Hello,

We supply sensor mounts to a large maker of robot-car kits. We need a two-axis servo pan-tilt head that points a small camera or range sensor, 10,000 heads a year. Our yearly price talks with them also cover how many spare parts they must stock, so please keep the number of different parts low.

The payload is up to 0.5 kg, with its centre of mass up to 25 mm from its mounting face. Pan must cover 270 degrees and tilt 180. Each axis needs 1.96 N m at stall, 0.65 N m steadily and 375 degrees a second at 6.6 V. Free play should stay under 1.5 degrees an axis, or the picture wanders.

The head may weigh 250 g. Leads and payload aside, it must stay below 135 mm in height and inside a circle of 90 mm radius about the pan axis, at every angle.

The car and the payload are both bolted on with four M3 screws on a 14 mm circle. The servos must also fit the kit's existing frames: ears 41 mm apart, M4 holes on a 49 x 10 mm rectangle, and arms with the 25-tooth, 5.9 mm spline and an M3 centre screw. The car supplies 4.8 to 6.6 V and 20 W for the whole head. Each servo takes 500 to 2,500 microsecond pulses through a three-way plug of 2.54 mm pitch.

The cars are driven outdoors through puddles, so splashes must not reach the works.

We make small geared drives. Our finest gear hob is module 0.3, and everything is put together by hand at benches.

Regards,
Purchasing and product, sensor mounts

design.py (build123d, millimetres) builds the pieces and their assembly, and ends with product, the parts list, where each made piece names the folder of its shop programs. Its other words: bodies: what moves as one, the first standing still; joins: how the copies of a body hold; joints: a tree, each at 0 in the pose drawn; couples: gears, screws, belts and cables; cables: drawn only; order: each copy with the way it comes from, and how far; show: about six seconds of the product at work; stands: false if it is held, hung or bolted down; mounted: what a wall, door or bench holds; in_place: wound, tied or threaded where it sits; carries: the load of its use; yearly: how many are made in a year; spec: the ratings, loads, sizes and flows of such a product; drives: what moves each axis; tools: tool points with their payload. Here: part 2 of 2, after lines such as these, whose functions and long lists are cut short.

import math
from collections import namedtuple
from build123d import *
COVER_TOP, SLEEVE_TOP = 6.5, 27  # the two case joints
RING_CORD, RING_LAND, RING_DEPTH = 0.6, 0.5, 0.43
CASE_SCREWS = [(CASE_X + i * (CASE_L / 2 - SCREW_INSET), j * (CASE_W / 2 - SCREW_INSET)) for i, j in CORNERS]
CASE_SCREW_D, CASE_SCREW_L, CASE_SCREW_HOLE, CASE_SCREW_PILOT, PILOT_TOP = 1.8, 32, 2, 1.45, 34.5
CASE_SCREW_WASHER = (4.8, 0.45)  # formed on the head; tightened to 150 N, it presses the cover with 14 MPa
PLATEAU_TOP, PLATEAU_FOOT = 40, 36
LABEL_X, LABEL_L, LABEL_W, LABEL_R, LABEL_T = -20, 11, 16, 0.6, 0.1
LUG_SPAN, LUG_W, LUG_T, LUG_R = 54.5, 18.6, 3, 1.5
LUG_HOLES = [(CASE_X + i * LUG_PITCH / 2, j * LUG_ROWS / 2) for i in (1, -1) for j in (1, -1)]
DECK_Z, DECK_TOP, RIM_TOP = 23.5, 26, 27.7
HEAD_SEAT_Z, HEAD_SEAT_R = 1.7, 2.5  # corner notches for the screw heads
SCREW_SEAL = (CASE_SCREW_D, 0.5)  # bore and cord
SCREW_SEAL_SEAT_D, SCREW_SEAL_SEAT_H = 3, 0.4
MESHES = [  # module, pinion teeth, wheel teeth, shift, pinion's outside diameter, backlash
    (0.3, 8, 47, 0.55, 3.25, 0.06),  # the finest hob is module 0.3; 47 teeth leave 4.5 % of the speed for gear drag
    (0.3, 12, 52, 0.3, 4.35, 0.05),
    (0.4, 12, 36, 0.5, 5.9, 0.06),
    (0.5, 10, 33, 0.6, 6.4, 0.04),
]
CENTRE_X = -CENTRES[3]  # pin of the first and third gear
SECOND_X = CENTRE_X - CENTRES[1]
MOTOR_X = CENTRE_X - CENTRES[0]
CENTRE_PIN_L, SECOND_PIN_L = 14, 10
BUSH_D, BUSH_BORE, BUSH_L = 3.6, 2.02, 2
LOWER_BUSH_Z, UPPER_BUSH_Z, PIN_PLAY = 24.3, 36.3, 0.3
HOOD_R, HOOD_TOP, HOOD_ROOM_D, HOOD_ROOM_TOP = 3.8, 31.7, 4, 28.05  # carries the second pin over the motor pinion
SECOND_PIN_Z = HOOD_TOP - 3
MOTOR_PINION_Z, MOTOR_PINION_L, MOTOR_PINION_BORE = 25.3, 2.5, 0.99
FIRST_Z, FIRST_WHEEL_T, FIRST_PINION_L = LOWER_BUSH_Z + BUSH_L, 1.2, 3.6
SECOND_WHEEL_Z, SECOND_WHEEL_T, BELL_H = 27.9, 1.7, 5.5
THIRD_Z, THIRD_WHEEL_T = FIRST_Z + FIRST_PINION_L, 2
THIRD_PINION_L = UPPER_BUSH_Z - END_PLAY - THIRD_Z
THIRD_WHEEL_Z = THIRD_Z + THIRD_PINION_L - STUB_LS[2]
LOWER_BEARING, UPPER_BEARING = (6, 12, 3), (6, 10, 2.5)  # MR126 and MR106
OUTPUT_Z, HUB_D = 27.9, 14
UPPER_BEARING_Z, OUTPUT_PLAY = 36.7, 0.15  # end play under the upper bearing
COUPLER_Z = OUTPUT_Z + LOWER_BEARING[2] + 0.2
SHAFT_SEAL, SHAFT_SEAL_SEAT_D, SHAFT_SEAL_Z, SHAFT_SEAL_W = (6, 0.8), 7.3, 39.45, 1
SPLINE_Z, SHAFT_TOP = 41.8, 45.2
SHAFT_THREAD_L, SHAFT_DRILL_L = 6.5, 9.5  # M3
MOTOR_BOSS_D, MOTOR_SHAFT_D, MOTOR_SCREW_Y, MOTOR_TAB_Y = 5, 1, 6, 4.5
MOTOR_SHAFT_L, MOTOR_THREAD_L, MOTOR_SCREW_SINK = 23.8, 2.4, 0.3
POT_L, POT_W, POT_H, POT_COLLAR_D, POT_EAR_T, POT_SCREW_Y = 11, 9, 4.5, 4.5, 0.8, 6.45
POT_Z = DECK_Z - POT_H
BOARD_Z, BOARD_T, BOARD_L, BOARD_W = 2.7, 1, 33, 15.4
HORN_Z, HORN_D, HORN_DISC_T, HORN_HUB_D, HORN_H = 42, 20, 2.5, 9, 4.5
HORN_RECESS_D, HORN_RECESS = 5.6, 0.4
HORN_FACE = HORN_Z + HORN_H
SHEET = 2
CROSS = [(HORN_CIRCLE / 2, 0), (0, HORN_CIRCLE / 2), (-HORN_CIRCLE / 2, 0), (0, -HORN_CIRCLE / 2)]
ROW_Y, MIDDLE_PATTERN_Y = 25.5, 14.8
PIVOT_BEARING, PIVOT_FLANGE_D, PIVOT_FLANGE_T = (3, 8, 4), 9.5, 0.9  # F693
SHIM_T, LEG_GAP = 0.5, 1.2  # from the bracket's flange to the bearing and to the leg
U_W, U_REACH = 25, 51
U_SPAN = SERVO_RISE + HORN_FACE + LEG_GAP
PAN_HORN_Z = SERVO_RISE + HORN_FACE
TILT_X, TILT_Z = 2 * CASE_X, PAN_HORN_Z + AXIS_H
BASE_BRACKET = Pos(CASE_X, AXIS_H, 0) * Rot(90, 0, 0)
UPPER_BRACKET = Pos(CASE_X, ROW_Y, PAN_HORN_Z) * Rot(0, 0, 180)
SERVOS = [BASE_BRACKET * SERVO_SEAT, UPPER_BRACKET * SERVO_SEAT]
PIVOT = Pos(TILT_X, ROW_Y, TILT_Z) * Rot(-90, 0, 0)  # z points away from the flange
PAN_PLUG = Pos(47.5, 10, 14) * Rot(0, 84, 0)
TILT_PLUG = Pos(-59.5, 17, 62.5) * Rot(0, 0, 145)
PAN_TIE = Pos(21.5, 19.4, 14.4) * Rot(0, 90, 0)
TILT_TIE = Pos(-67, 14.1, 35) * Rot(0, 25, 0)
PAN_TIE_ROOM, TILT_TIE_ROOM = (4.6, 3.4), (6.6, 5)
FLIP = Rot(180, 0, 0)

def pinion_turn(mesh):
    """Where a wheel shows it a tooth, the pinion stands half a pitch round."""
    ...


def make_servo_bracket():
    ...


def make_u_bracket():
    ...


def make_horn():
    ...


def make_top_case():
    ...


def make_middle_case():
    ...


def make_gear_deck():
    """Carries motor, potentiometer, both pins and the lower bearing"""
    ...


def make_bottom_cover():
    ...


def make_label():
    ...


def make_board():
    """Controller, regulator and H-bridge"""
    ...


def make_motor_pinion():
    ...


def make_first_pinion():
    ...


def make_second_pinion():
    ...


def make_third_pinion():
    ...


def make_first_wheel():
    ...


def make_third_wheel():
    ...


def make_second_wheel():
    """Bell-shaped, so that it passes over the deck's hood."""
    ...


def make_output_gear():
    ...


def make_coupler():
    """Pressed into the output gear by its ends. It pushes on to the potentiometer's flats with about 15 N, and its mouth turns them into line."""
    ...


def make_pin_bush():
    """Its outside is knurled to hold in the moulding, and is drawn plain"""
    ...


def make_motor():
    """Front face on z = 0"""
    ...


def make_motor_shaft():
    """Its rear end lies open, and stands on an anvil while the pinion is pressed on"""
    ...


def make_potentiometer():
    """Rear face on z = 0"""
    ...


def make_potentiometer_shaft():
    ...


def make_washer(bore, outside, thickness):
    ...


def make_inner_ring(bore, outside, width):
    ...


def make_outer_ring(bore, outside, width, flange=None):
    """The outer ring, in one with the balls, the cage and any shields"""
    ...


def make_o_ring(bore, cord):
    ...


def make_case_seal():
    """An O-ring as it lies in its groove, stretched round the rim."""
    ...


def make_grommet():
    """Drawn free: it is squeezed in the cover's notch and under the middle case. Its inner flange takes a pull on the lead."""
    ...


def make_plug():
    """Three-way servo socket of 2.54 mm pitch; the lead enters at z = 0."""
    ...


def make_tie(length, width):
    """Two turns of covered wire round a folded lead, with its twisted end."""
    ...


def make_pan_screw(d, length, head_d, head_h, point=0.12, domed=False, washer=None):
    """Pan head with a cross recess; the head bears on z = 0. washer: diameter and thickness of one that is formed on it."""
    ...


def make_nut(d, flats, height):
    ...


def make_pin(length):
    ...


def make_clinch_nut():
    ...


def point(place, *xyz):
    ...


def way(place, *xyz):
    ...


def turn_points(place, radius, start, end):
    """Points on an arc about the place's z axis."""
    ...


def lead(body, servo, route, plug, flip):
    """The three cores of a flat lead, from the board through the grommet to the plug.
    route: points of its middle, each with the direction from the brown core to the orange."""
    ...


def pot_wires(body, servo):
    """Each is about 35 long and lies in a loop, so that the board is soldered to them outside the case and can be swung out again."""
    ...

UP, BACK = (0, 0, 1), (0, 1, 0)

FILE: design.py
# The pan lead is coiled behind the base bracket.
PAN_ROUTE = [((20, 0, 11.2), (0, 0.8, 0.6)), ((26, 0.3, 10), UP)] + [(p, UP) for p in [
    (31.5, 3.2, 9.2), (34, 9.5, 10), (32.2, 15.3, 12), (27, 18.3, 14), (21.5, 18.7, 14.4), (12, 18.4, 13), (0, 18.2, 10.6),
    *turn_points(Pos(-22.5, 26, 10.2), 7.5, 270, 90),
    *turn_points(Pos(3, 26.6, 12.6) * Rot(-20, 0, 0), 7.3, 90, -90),
    *turn_points(Pos(-22.5, 26.6, 15), 7, 270, 90), (-2, 33, 16.5), (8, 26, 16.5), (15, 21.2, 15.2),
    (21.5, 20.1, 14.4), (28, 19.8, 14.4), (35, 16.5, 13.8), (41, 11.6, 13.4)]]
# The tilt lead hangs in a hank of two loops.
HANK = TILT_TIE * Rot(90, 0, 0)  # x across the hank, y up along it
TILT_ROUTE = [((-41, 14.1, 66.8), (0, 0.6, -0.8))] + [(p, BACK) for p in [
    (-49, 14.1, 62), (-58.5, 14.1, 53.5), point(HANK, -2.2, 8, 0), point(HANK, -2.1, 0, 0), point(HANK, -4, -12, 0),
    *turn_points(HANK * Pos(0.6, -26, 0), 5.6, 180, 360), point(HANK, 4.2, -12, 0), point(HANK, 2.1, 0, 0), point(HANK, 4.6, 9, 0),
    *turn_points(HANK * Pos(7.6, 25, 0), 4.1, -20, 160), point(HANK, 0.4, 14, 0), point(HANK, -0.7, 0, 0), point(HANK, -2.6, -12, 0),
    *turn_points(HANK * Pos(0.6, -26, 0), 4.2, 180, 360), point(HANK, 2.8, -12, 0), point(HANK, 0.7, 0, 0), point(HANK, 1.8, 8, -2)]] + [
    ((-58.8, 19, 50), (0.3, 1, 0)), ((-58.9, 18.4, 56), (1, 0.2, 0))]


# ---------------------------------------------------------------- assembly

def in_servos(*places):
    """The given places in the pan servo, then in the tilt servo."""
    return [servo * place for servo in SERVOS for place in places]


def pinion_at(x, z, mesh):
    return Pos(x, 0, z) * Rot(0, 0, pinion_turn(mesh))


if __name__ == "__main__":
    servo_bracket, u_bracket, horn = make_servo_bracket(), make_u_bracket(), make_horn()
    top_case, middle_case, gear_deck, bottom_cover = make_top_case(), make_middle_case(), make_gear_deck(), make_bottom_cover()
    motor_pinion, output_gear, coupler, pin_bush = make_motor_pinion(), make_output_gear(), make_coupler(), make_pin_bush()
    first_wheel, second_wheel, third_wheel = make_first_wheel(), make_second_wheel(), make_third_wheel()
    first_pinion, second_pinion, third_pinion = make_first_pinion(), make_second_pinion(), make_third_pinion()
    board, label, grommet, plug = make_board(), make_label(), make_grommet(), make_plug()
    motor, motor_shaft, pot, pot_shaft = make_motor(), make_motor_shaft(), make_potentiometer(), make_potentiometer_shaft()
    upper_inner, upper_outer = make_inner_ring(*UPPER_BEARING), make_outer_ring(*UPPER_BEARING)
    lower_inner, lower_outer = make_inner_ring(*LOWER_BEARING), make_outer_ring(*LOWER_BEARING)
    pivot_inner, pivot_outer = make_inner_ring(*PIVOT_BEARING), make_outer_ring(*PIVOT_BEARING, (PIVOT_FLANGE_D, PIVOT_FLANGE_T))
    case_seal, shaft_seal, screw_seal = make_case_seal(), make_o_ring(*SHAFT_SEAL), make_o_ring(*SCREW_SEAL)
    centre_pin, second_pin = make_pin(CENTRE_PIN_L), make_pin(SECOND_PIN_L)
    case_screw = make_pan_screw(CASE_SCREW_D, CASE_SCREW_L, 3.6, 1.6, washer=CASE_SCREW_WASHER)
    motor_screw, pot_screw, pivot_screw = make_pan_screw(1.6, 4, 3.2, 1.3), make_pan_screw(1.7, 5, 3.2, 1.4, 0.4), make_pan_screw(3, 10, 5.6, 2.4)
    lug_screw, horn_screw = make_pan_screw(4, 8, 6.6, 2.6, domed=True), make_pan_screw(3, 6, 5, 2, domed=True)
    lug_nut, pivot_nut = make_nut(4, 7, 3.2), make_clinch_nut()

    assembly = Compound(children=[
        BASE_BRACKET * servo_bracket,  # Servo bracket-1
        UPPER_BRACKET * servo_bracket,  # Servo bracket-2
        Pos(TILT_X, ROW_Y - PAN_HORN_Z, TILT_Z) * u_bracket,  # U bracket-1
        *[at * horn for at in in_servos(Pos(0, 0, HORN_Z))],  # Horn
        *[at * top_case for at in SERVOS],  # Top case
        *[at * middle_case for at in SERVOS],  # Middle case
        *[at * gear_deck for at in SERVOS],  # Gear deck
        *[at * bottom_cover for at in SERVOS],  # Bottom cover
        *[at * label for at in in_servos(Pos(LABEL_X, 0, PLATEAU_TOP - LABEL_T))],  # Label
        *[at * board for at in in_servos(Pos(0, 0, BOARD_Z))],  # Board
        *[at * motor for at in in_servos(Pos(MOTOR_X, 0, DECK_Z))],  # Motor
        *[at * motor_shaft for at in in_servos(Pos(MOTOR_X, 0, DECK_Z))],  # Motor shaft
        *[at * motor_pinion for at in in_servos(pinion_at(MOTOR_X, MOTOR_PINION_Z, 0))],  # Motor pinion
        *[at * first_wheel for at in in_servos(Pos(CENTRE_X, 0, FIRST_Z))],  # First wheel
        *[at * first_pinion for at in in_servos(pinion_at(CENTRE_X, FIRST_Z, 1))],  # First pinion
        *[at * second_wheel for at in in_servos(Pos(SECOND_X, 0, SECOND_WHEEL_Z))],  # Second wheel
        *[at * second_pinion for at in in_servos(pinion_at(SECOND_X, HOOD_TOP, 2))],  # Second pinion
        *[at * third_wheel for at in in_servos(Pos(CENTRE_X, 0, THIRD_WHEEL_Z + THIRD_WHEEL_T) * FLIP)],  # Third wheel
        *[at * third_pinion for at in in_servos(pinion_at(CENTRE_X, THIRD_Z + THIRD_PINION_L, 3) * FLIP)],  # Third pinion
        *[at * output_gear for at in SERVOS],  # Output gear
        *[at * coupler for at in in_servos(Pos(0, 0, COUPLER_Z))],  # Coupler
        *[at * pot for at in in_servos(Pos(0, 0, POT_Z))],  # Potentiometer
        *[at * pot_shaft for at in in_servos(Pos(0, 0, POT_Z))],  # Potentiometer shaft
        *[at * pin_bush for at in in_servos(Pos(CENTRE_X, 0, LOWER_BUSH_Z), *(Pos(x, 0, UPPER_BUSH_Z + BUSH_L) * FLIP for x in (CENTRE_X, SECOND_X)))],  # Pin bush
        *[at * centre_pin for at in in_servos(Pos(CENTRE_X, 0, LOWER_BUSH_Z))],  # Centre pin
        *[at * second_pin for at in in_servos(Pos(SECOND_X, 0, SECOND_PIN_Z))],  # Second pin
        *[at * upper_inner for at in in_servos(Pos(0, 0, UPPER_BEARING_Z))],  # Upper bearing inner ring
        *[at * upper_outer for at in in_servos(Pos(0, 0, UPPER_BEARING_Z))],  # Upper bearing outer ring
        *[at * lower_inner for at in in_servos(Pos(0, 0, OUTPUT_Z))],  # Lower bearing inner ring
        *[at * lower_outer for at in in_servos(Pos(0, 0, OUTPUT_Z))],  # Lower bearing outer ring
        *[at * case_seal for at in in_servos(*(Pos(0, 0, z - RING_DEPTH / 2) for z in (COVER_TOP, SLEEVE_TOP)))],  # Case seal
        *[at * shaft_seal for at in in_servos(Pos(0, 0, SHAFT_SEAL_Z + SHAFT_SEAL_W - SHAFT_SEAL[1] / 2))],  # Shaft seal
        *[at * screw_seal for at in in_servos(*(Pos(x, y, HEAD_SEAT_Z + SCREW_SEAL_SEAT_H / 2) for x, y in CASE_SCREWS))],  # Screw seal
        *[at * grommet for at in SERVOS],  # Grommet
        *[at * case_screw for at in in_servos(*(Pos(x, y, HEAD_SEAT_Z) * FLIP for x, y in CASE_SCREWS))],  # Case screw
        *[at * motor_screw for at in in_servos(*(Pos(MOTOR_X, i * MOTOR_SCREW_Y, DECK_TOP - MOTOR_SCREW_SINK) for i in (1, -1)))],  # Motor screw
        *[at * pot_screw for at in in_servos(*(Pos(0, i * POT_SCREW_Y, POT_Z) * FLIP for i in (1, -1)))],  # Potentiometer screw
        *[at * lug_screw for at in in_servos(*(Pos(x, y, SLEEVE_TOP + LUG_T) for x, y in LUG_HOLES))],  # Lug screw
        *[at * lug_nut for at in in_servos(*(Pos(x, y, SLEEVE_TOP - SHEET) * FLIP * Rot(0, 0, 30) for x, y in LUG_HOLES))],  # Lug nut
        *[at * horn_screw for at in in_servos(Pos(0, 0, HORN_FACE - HORN_RECESS))],  # Centre screw
        *[at * horn_screw for at in in_servos(*(Pos(x, y, HORN_FACE + SHEET) for x, y in CROSS))],  # Horn screw
        PIVOT * make_washer(3.1, 6, SHIM_T),  # Pivot shim-1
        PIVOT * Pos(0, 0, SHIM_T) * pivot_inner,  # Pivot bearing inner ring-1
        PIVOT * Pos(0, 0, SHIM_T + PIVOT_BEARING[2]) * FLIP * pivot_outer,  # Pivot bearing outer ring-1
        PIVOT * Pos(0, 0, SHIM_T + PIVOT_BEARING[2]) * pivot_screw,  # Pivot screw-1
        PIVOT * Pos(0, 0, -SHEET) * FLIP * pivot_nut,  # Pivot nut-1
        PAN_PLUG * plug,  # Plug-1
        TILT_PLUG * plug,  # Plug-2
        PAN_TIE * make_tie(*PAN_TIE_ROOM),  # Pan lead tie-1
        TILT_TIE * make_tie(*TILT_TIE_ROOM),  # Tilt lead tie-1
    ])


# ---------------------------------------------------------------- product

def copies(n, *pieces, each=1):
    """The copies of these pieces in servo n: 1 pans, 2 tilts."""
    return [f"{piece}-{(n - 1) * each + k + 1}" for piece in pieces for k in range(each)]


def case_copies(n):
    return (copies(n, "Top case", "Middle case", "Gear deck", "Bottom cover", "Label", "Board", "Motor", "Potentiometer", "Centre pin",
                   "Second pin", "Upper bearing outer ring", "Lower bearing inner ring", "Shaft seal", "Grommet", "Servo bracket", "Plug")
            + copies(n, "Case seal", "Motor screw", "Potentiometer screw", each=2) + copies(n, "Pin bush", each=3)
            + copies(n, "Screw seal", "Case screw", "Lug screw", "Lug nut", each=4))


def output_copies(n):
    return (copies(n, "Output gear", "Coupler", "Potentiometer shaft", "Upper bearing inner ring", "Lower bearing outer ring", "Horn", "Centre screw")
            + copies(n, "Horn screw", each=4))


AXES = [(1, "pan", "base"), (2, "tilt", "pan")]  # servo, joint, the body that carries it
TRAIN = [  # from the output back to the motor: body, axis, its pieces
    ("third gear", CENTRE_X, ("Third pinion", "Third wheel")),
    ("second gear", SECOND_X, ("Second pinion", "Second wheel")),
    ("first gear", CENTRE_X, ("First pinion", "First wheel")),
    ("rotor", MOTOR_X, ("Motor pinion", "Motor shaft")),
]


def train_couples(n, joint):
    drives = [(joint, "Output gear")] + [(f"{joint} {body}", pieces[1]) for body, _, pieces in TRAIN]
    return [{"follows": f"{joint} {body}", "drive": drive, "ratio": -wheel / pinion, "between": copies(n, pieces[0], driver)}
            for (body, _, pieces), (drive, driver), (_, pinion, wheel, *_) in zip(TRAIN, drives, reversed(MESHES))]


def servo_joins(n):
    bushes = copies(n, "Pin bush", each=3)
    pressed = [pieces for _, _, pieces in TRAIN] + [
        ("Second pin", "Gear deck"), ("Coupler", "Output gear"),
        ("Upper bearing outer ring", "Top case"), ("Lower bearing outer ring", "Output gear"), ("Gear deck", "Middle case")]
    return ([[*copies(n, *pair), "press"] for pair in pressed]
            + [[bush, seat, "press"] for bush, seat in zip(bushes, copies(n, "Gear deck", "Top case", "Top case"))]
            + [[*copies(n, "Coupler", "Potentiometer shaft"), "clamp"], [*copies(n, "Board", "Motor"), "solder"], [*copies(n, "Label", "Top case"), "glue"]])


def servo_steps(n, joint):
    """Builds servo n aside, with its horn."""
    servo = SERVOS[n - 1]

    def put(names, side=0, travel=25):
        return {"put": names, "from": way(servo, 0, 0, side), "travel": travel} if side else {"put": names}

    def one(*pieces):
        return copies(n, *pieces)

    def group(name, *steps):
        return {"group": f"{joint} {name}", "steps": list(steps)}

    def built(*names):
        return [f"@{joint} {name}" for name in names]

    bushes, seals = copies(n, "Pin bush", each=3), copies(n, "Case seal", each=2)
    return [
        group("motor", put(one("Motor", "Motor shaft")), put(one("Motor pinion"), 1)),
        group("first gear", put(one("First wheel")), put(one("First pinion"), 1)),
        group("second gear", put(one("Second wheel")), put(one("Second pinion"), 1)),
        group("third gear", put(one("Third wheel")), put(one("Third pinion"), -1)),
        group("output", put(one("Output gear")), put(one("Coupler"), -1), put(one("Lower bearing inner ring", "Lower bearing outer ring"), -1)),
        group("lid", put(one("Top case")), put(bushes[1:], -1), put(one("Shaft seal"), -1),
              put(one("Upper bearing inner ring", "Upper bearing outer ring"), -1), put(one("Label"), 1)),
        group("cover", put(one("Bottom cover")), put(one("Grommet"), 1), put(seals[:1], 1), put(copies(n, "Screw seal", each=4), -1)),
        group("deck",
              put(one("Gear deck")), put(bushes[:1], 1), put(one("Second pin"), 1),
              put(built("motor"), -1), put(copies(n, "Motor screw", each=2), 1),
              put(one("Potentiometer", "Potentiometer shaft"), -1), put(copies(n, "Potentiometer screw", each=2), -1)),
        group("servo",
              put(one("Middle case")), put(built("deck"), 1, 35), put(one("Board"), -1),
              put(one("Centre pin"), 1), put(built("first gear"), 1), put(built("second gear"), 1),
              put(built("output"), 1), put(built("third gear"), 1), put(seals[1:], 1), put(built("lid"), 1),
              put(built("cover"), -1), put(copies(n, "Case screw", each=4), -1, 40),
              put(one("Horn"), 1)),
    ]


def thread(male, d, pitch, start, end):
    return {"male": male, "d": d, "pitch": pitch, "from": list(start), "to": list(end)}


def made(folder, material, finish, **more):
    return {"folder": folder, "material": material, "finish": finish, **more}


def screw(name, d, pitch, length, finish="zinc steel"):
    return {"bought": name, "material": "steel", "finish": finish, "threads": [thread(True, d, pitch, (0, 0, 0), (0, 0, -length))]}


def bought(name, material, finish, **more):
    return {"bought": name, "material": material, "finish": finish, **more}


MOTOR = "brushed DC servo motor 17 x 19, 6.6 V, 16500 rpm, 2.1 ohm, 0.011 N m and 3 A at stall"
POT = "servo potentiometer 5k linear, 330 deg track, no end stop, flatted 3 mm shaft"
UPPER = "ball bearing MR106, 6 x 10 x 2.5"
LOWER = "ball bearing MR126, open, 6 x 12 x 3"
FLANGED = "flanged ball bearing F693ZZ, 3 x 8 x 4"
HORN_SCREW = "pan head screw M3x6, JIS B 1111, with thread-locking patch"
GEAR_STEEL = "case-hardening steel 16MnCr5"
BLACK_COAT, BLACK_NYLON = "#2b2b2d paint", "#1c1c1e plastic"

product = {
    "name": "Two-axis servo pan-tilt head",
    "yearly": 10000,
    "pieces": {
        "Servo bracket": made("servo_bracket", "aluminium 5052-H32", BLACK_COAT),
        "U bracket": made("u_bracket", "aluminium 5052-H32", BLACK_COAT),
        "Horn": made("horn", "aluminium 6061-T6", "aluminium", threads=[thread(False, 3, 0.5, (x, y, HORN_H - HORN_DISC_T), (x, y, HORN_H)) for x, y in CROSS]),
        "Top case": made("top_case", "PA6-GF30", BLACK_NYLON),
        "Middle case": made("middle_case", "aluminium 6063-T6", "#8e1038 anodised aluminium"),
        "Gear deck": made("gear_deck", "PA6-GF30", BLACK_NYLON),
        "Bottom cover": made("bottom_cover", "PA6-GF30", BLACK_NYLON),
        "Label": made("label", "PET", "#f2b01e plastic"),
        "Board": made("board", "FR4", "green plastic"),
        "Motor pinion": made("motor_pinion", "brass C360", "brass"),
        "First wheel": made("first_wheel", "brass C360", "brass"),
        "First pinion": made("first_pinion", GEAR_STEEL, "steel"),
        "Second wheel": made("second_wheel", GEAR_STEEL, "steel"),
        "Second pinion": made("second_pinion", GEAR_STEEL, "steel"),
        "Third wheel": made("third_wheel", GEAR_STEEL, "steel"),
        "Third pinion": made("third_pinion", GEAR_STEEL, "steel"),
        "Output gear": made("output_gear", "case-hardening steel 8620", "steel", threads=[thread(False, 3, 0.5, (0, 0, SHAFT_TOP - SHAFT_THREAD_L), (0, 0, SHAFT_TOP))]),
        "Coupler": made("coupler", "acetal (POM)", "white plastic", flexible=True),
        "Pin bush": made("pin_bush", "brass C360", "brass"),
        "Motor": bought(MOTOR, "steel", "zinc steel", grams=17, threads=[thread(False, 1.6, 0.35, (0, i * MOTOR_SCREW_Y, 0), (0, i * MOTOR_SCREW_Y, -MOTOR_THREAD_L)) for i in (1, -1)]),
        "Motor shaft": bought(MOTOR, "steel", "steel", grams=0.14),
        "Potentiometer": bought(POT, "bakelite", "black plastic", grams=1.2),
        "Potentiometer shaft": bought(POT, "brass", "brass", grams=0.7),
        "Centre pin": bought("hardened dowel pin 2 m6 x 14, steel, ISO 8734", "hardened steel", "steel"),
        "Second pin": bought("hardened dowel pin 2 m6 x 10, steel, ISO 8734", "hardened steel", "steel"),
        "Upper bearing inner ring": bought(UPPER, "bearing steel", "steel", grams=0.2),
        "Upper bearing outer ring": bought(UPPER, "bearing steel", "steel", grams=0.4),
        "Lower bearing inner ring": bought(LOWER, "bearing steel", "steel", grams=0.4),
        "Lower bearing outer ring": bought(LOWER, "bearing steel", "steel", grams=0.85),
        "Pivot bearing inner ring": bought(FLANGED, "bearing steel", "steel", grams=0.3),
        "Pivot bearing outer ring": bought(FLANGED, "bearing steel", "steel", grams=0.65),
        "Case seal": bought("O-ring 34 x 0.6, NBR", "rubber NBR", "black rubber"),
        "Shaft seal": {"bought": "ORING 6x0.8", "material": "rubber NBR"},
        "Screw seal": {"bought": "ORING 1.8x0.5", "material": "rubber NBR"},
        "Grommet": bought("grommet for a flat three-core servo lead", "rubber NBR", "black rubber"),
        "Case screw": screw("thread-forming pan washer head screw 1.8 x 32", CASE_SCREW_D, -0.4, CASE_SCREW_L, "blackened steel"),
        "Motor screw": {"bought": "ISO7045 M1.6x4"},  # set with thread-locking fluid
        "Potentiometer screw": {"bought": "TAPPING 1.7x5"},
        "Lug screw": screw("pan head screw M4x8, JIS B 1111, with thread-locking patch", 4, 0.7, 8),
        "Lug nut": {"bought": "ISO4032 M4", "finish": "zinc steel"},
        "Centre screw": screw(HORN_SCREW, 3, 0.5, 6),
        "Horn screw": screw(HORN_SCREW, 3, 0.5, 6),
        "Pivot shim": bought("shim ring 3 x 6 x 0.5, steel, DIN 988", "steel", "steel"),
        "Pivot screw": screw("pan head screw M3x10, ISO 7045, with thread-locking patch", 3, 0.5, 10),  # the patch also keeps bearing and shim on it
        "Pivot nut": {"bought": "CLINCH M3", "finish": "zinc steel"},
        "Plug": bought("three-way servo plug, 2.54 mm, keyed, 3 A crimp contacts", "PA6", "black plastic", grams=0.5),
        "Pan lead tie": bought("twist tie, PVC-covered wire", "PVC", "black plastic", grams=0.2),
        "Tilt lead tie": bought("twist tie, PVC-covered wire, short", "PVC", "black plastic", grams=0.2),
    },
    "bodies": {
        "base": case_copies(1) + ["Pan lead tie-1"],
        "pan": output_copies(1) + case_copies(2) + ["Pivot shim-1", "Pivot bearing inner ring-1", "Pivot screw-1", "Pivot nut-1", "Tilt lead tie-1"],
        "tilt": output_copies(2) + ["U bracket-1", "Pivot bearing outer ring-1"],
        **{f"{joint} {body}": copies(n, *pieces) for n, joint, _ in AXES for body, _, pieces in TRAIN},
    },
    "joins": servo_joins(1) + servo_joins(2) + [["Pivot nut-1", "Servo bracket-2", "press"]],
    "joints": [
        {"name": "pan", "type": "hinge", "on": "base", "moves": "pan", "at": point(SERVOS[0], 0, 0, UPPER_BEARING_Z), "axis": [0, 0, 1], "range": [-135, 135]},
        {"name": "tilt", "type": "hinge", "on": "pan", "moves": "tilt", "at": point(SERVOS[1], 0, 0, UPPER_BEARING_Z), "axis": [0, -1, 0], "range": [-90, 90]},
        *[{"name": f"{joint} {body}", "type": "hinge", "on": carrier, "moves": f"{joint} {body}",
           "at": point(SERVOS[n - 1], x, 0, DECK_TOP), "axis": way(SERVOS[n - 1], 0, 0, 1)} for n, joint, carrier in AXES for body, x, _ in TRAIN],
    ],
    "couples": train_couples(1, "pan") + train_couples(2, "tilt"),
    # 3.7 mN m/A x (3 - 0.09) A x 252.0 is 2.71 N m at stall before friction: 2.1 at the 78 % of greased teeth and pins, and 1.96 down to 72 %.
    # A third of that (0.98 A) is for steady use. 16500 rpm / 252.0 gives 393 deg/s before gear drag.
    # There is no holding brake and no hard stop: the controller limits the range, and shorts the motor to slow it.
    "drives": [{"joint": joint, "by": copies(n, "Motor", "Motor shaft"), "rated": 0.65, "peak": 1.96, "speed": 375, "brake": False} for n, joint, _ in AXES],
    "tools": [{"on": "U bracket-1", "at": [TILT_X, ROW_Y - PAN_HORN_Z + U_SPAN / 2, TILT_Z + U_REACH], "payload_kg": 0.5}],
    # Supply, for each servo: 4.8 to 6.6 V, 1 A at the rated torque and 3 A at most, from the host through the plug (3 A) and the red and brown
    #   cores (22 AWG) to the board's J1. The head has no switch of its own: the host's stop cuts this rail.
    # 3.3 V, 10 mA: regulator U2 on the board, for the controller U1, the potentiometer and the thermistor.
    # Motor: H-bridge of four MOSFETs, Q1 to Q4 (4 A), each on its own line and interlocked, through the motor's two tabs, which are soldered
    #   into the board. U1 reads shunts R6 and R7 and limits the current to 3 A; it falls back to 1 A after 2 s of stall, and stops when
    #   thermistor R10 under the motor passes 80 C. Heat-sink paste joins the motor to R10 and to the middle case, and is not drawn
    # Potentiometer: three wires to RV1's pads, its wiper to U1's converter. Position pulse: the orange core, through R1 to U1.
    "cables": [*lead("base", SERVOS[0], PAN_ROUTE, PAN_PLUG, -1), *lead("pan", SERVOS[1], TILT_ROUTE, TILT_PLUG, -1),
               *pot_wires("base", SERVOS[0]), *pot_wires("pan", SERVOS[1])],
    # A lead comes with its plug and grommet on it, and is soldered to the board before the board goes in; the gears are greased
    # before the lid goes on, and the output gear's dimple is set in line with the potentiometer's flats.
    "order": [
        *servo_steps(1, "pan"), *servo_steps(2, "tilt"),
        {"group": "upper bracket", "steps": [{"put": ["Servo bracket-2"]}, {"put": ["Pivot nut-1"], "from": [0, -1, 0], "travel": 10}]},
        {"group": "pivot", "steps": [{"put": ["Pivot screw-1"]},
                                     {"put": ["Pivot bearing inner ring-1", "Pivot bearing outer ring-1"], "from": [0, -1, 0], "travel": 15},
                                     {"put": ["Pivot shim-1"], "from": [0, -1, 0], "travel": 15}]},
        {"put": ["Servo bracket-1"]},
        {"put": ["@pan servo"], "from": [0, -1, 0], "travel": 35},
        {"put": copies(1, "Lug screw", each=4), "from": [0, 0, 1], "travel": 25},
        {"put": copies(1, "Lug nut", each=4), "from": [0, 0, -1], "travel": 6},
        {"put": ["Centre screw-1"], "from": [0, 0, 1], "travel": 15},
        {"put": ["@upper bracket"], "from": [0, 0, 1], "travel": 20},
        {"put": copies(1, "Horn screw", each=4), "from": [0, 0, 1], "travel": 35},
        {"put": ["@tilt servo"], "from": [0, 0, 1], "travel": 35},
        {"put": copies(2, "Lug screw", each=4), "from": [0, -1, 0], "travel": 25},
        {"put": copies(2, "Lug nut", each=4), "from": [0, 1, 0], "travel": 6},
        {"put": ["U bracket-1"], "from": [0, 0, 1], "travel": 40},
        {"put": copies(2, "Horn screw", each=4), "from": [0, -1, 0], "travel": 15},
        {"put": ["Centre screw-2"], "from": [0, -1, 0], "travel": 15},
        {"put": ["@pivot"], "from": [0, 1, 0], "travel": 15},
        {"put": ["Plug-1"], "from": [1, 0, 0], "travel": 20},
        {"put": ["Plug-2"], "from": [0, 0, 1], "travel": 20},
        {"put": ["Pan lead tie-1", "Tilt lead tie-1"], "in_place": "tied"},
    ],
    "show": [
        {"move": {"pan": -70, "tilt": 45}, "seconds": 1.2},
        {"move": {"pan": -135, "tilt": -60}, "seconds": 1.2},
        {"move": {"pan": 60, "tilt": -90}, "seconds": 1.6},
        {"move": {"pan": 135, "tilt": 90}, "seconds": 1.4},
        {"move": {"pan": 0, "tilt": 0}, "seconds": 1.2},
    ],
    "carries": [{"on": ["U bracket-1"], "newtons": 5}],
    "stands": False,
    "mounted": ["Servo bracket-1"],
    # The mass is an estimate: two servos of 60 g with brackets, horns and screws.
    "spec": {"grams": 195, "volts": 6.6, "watts": 20, "mates": [["U bracket-1", "PCD 14"], ["Servo bracket-1", "PCD 14"]],
             "loads": [{"joint": joint, "newton_metres": 1.96} for _, joint, _ in AXES]},
}
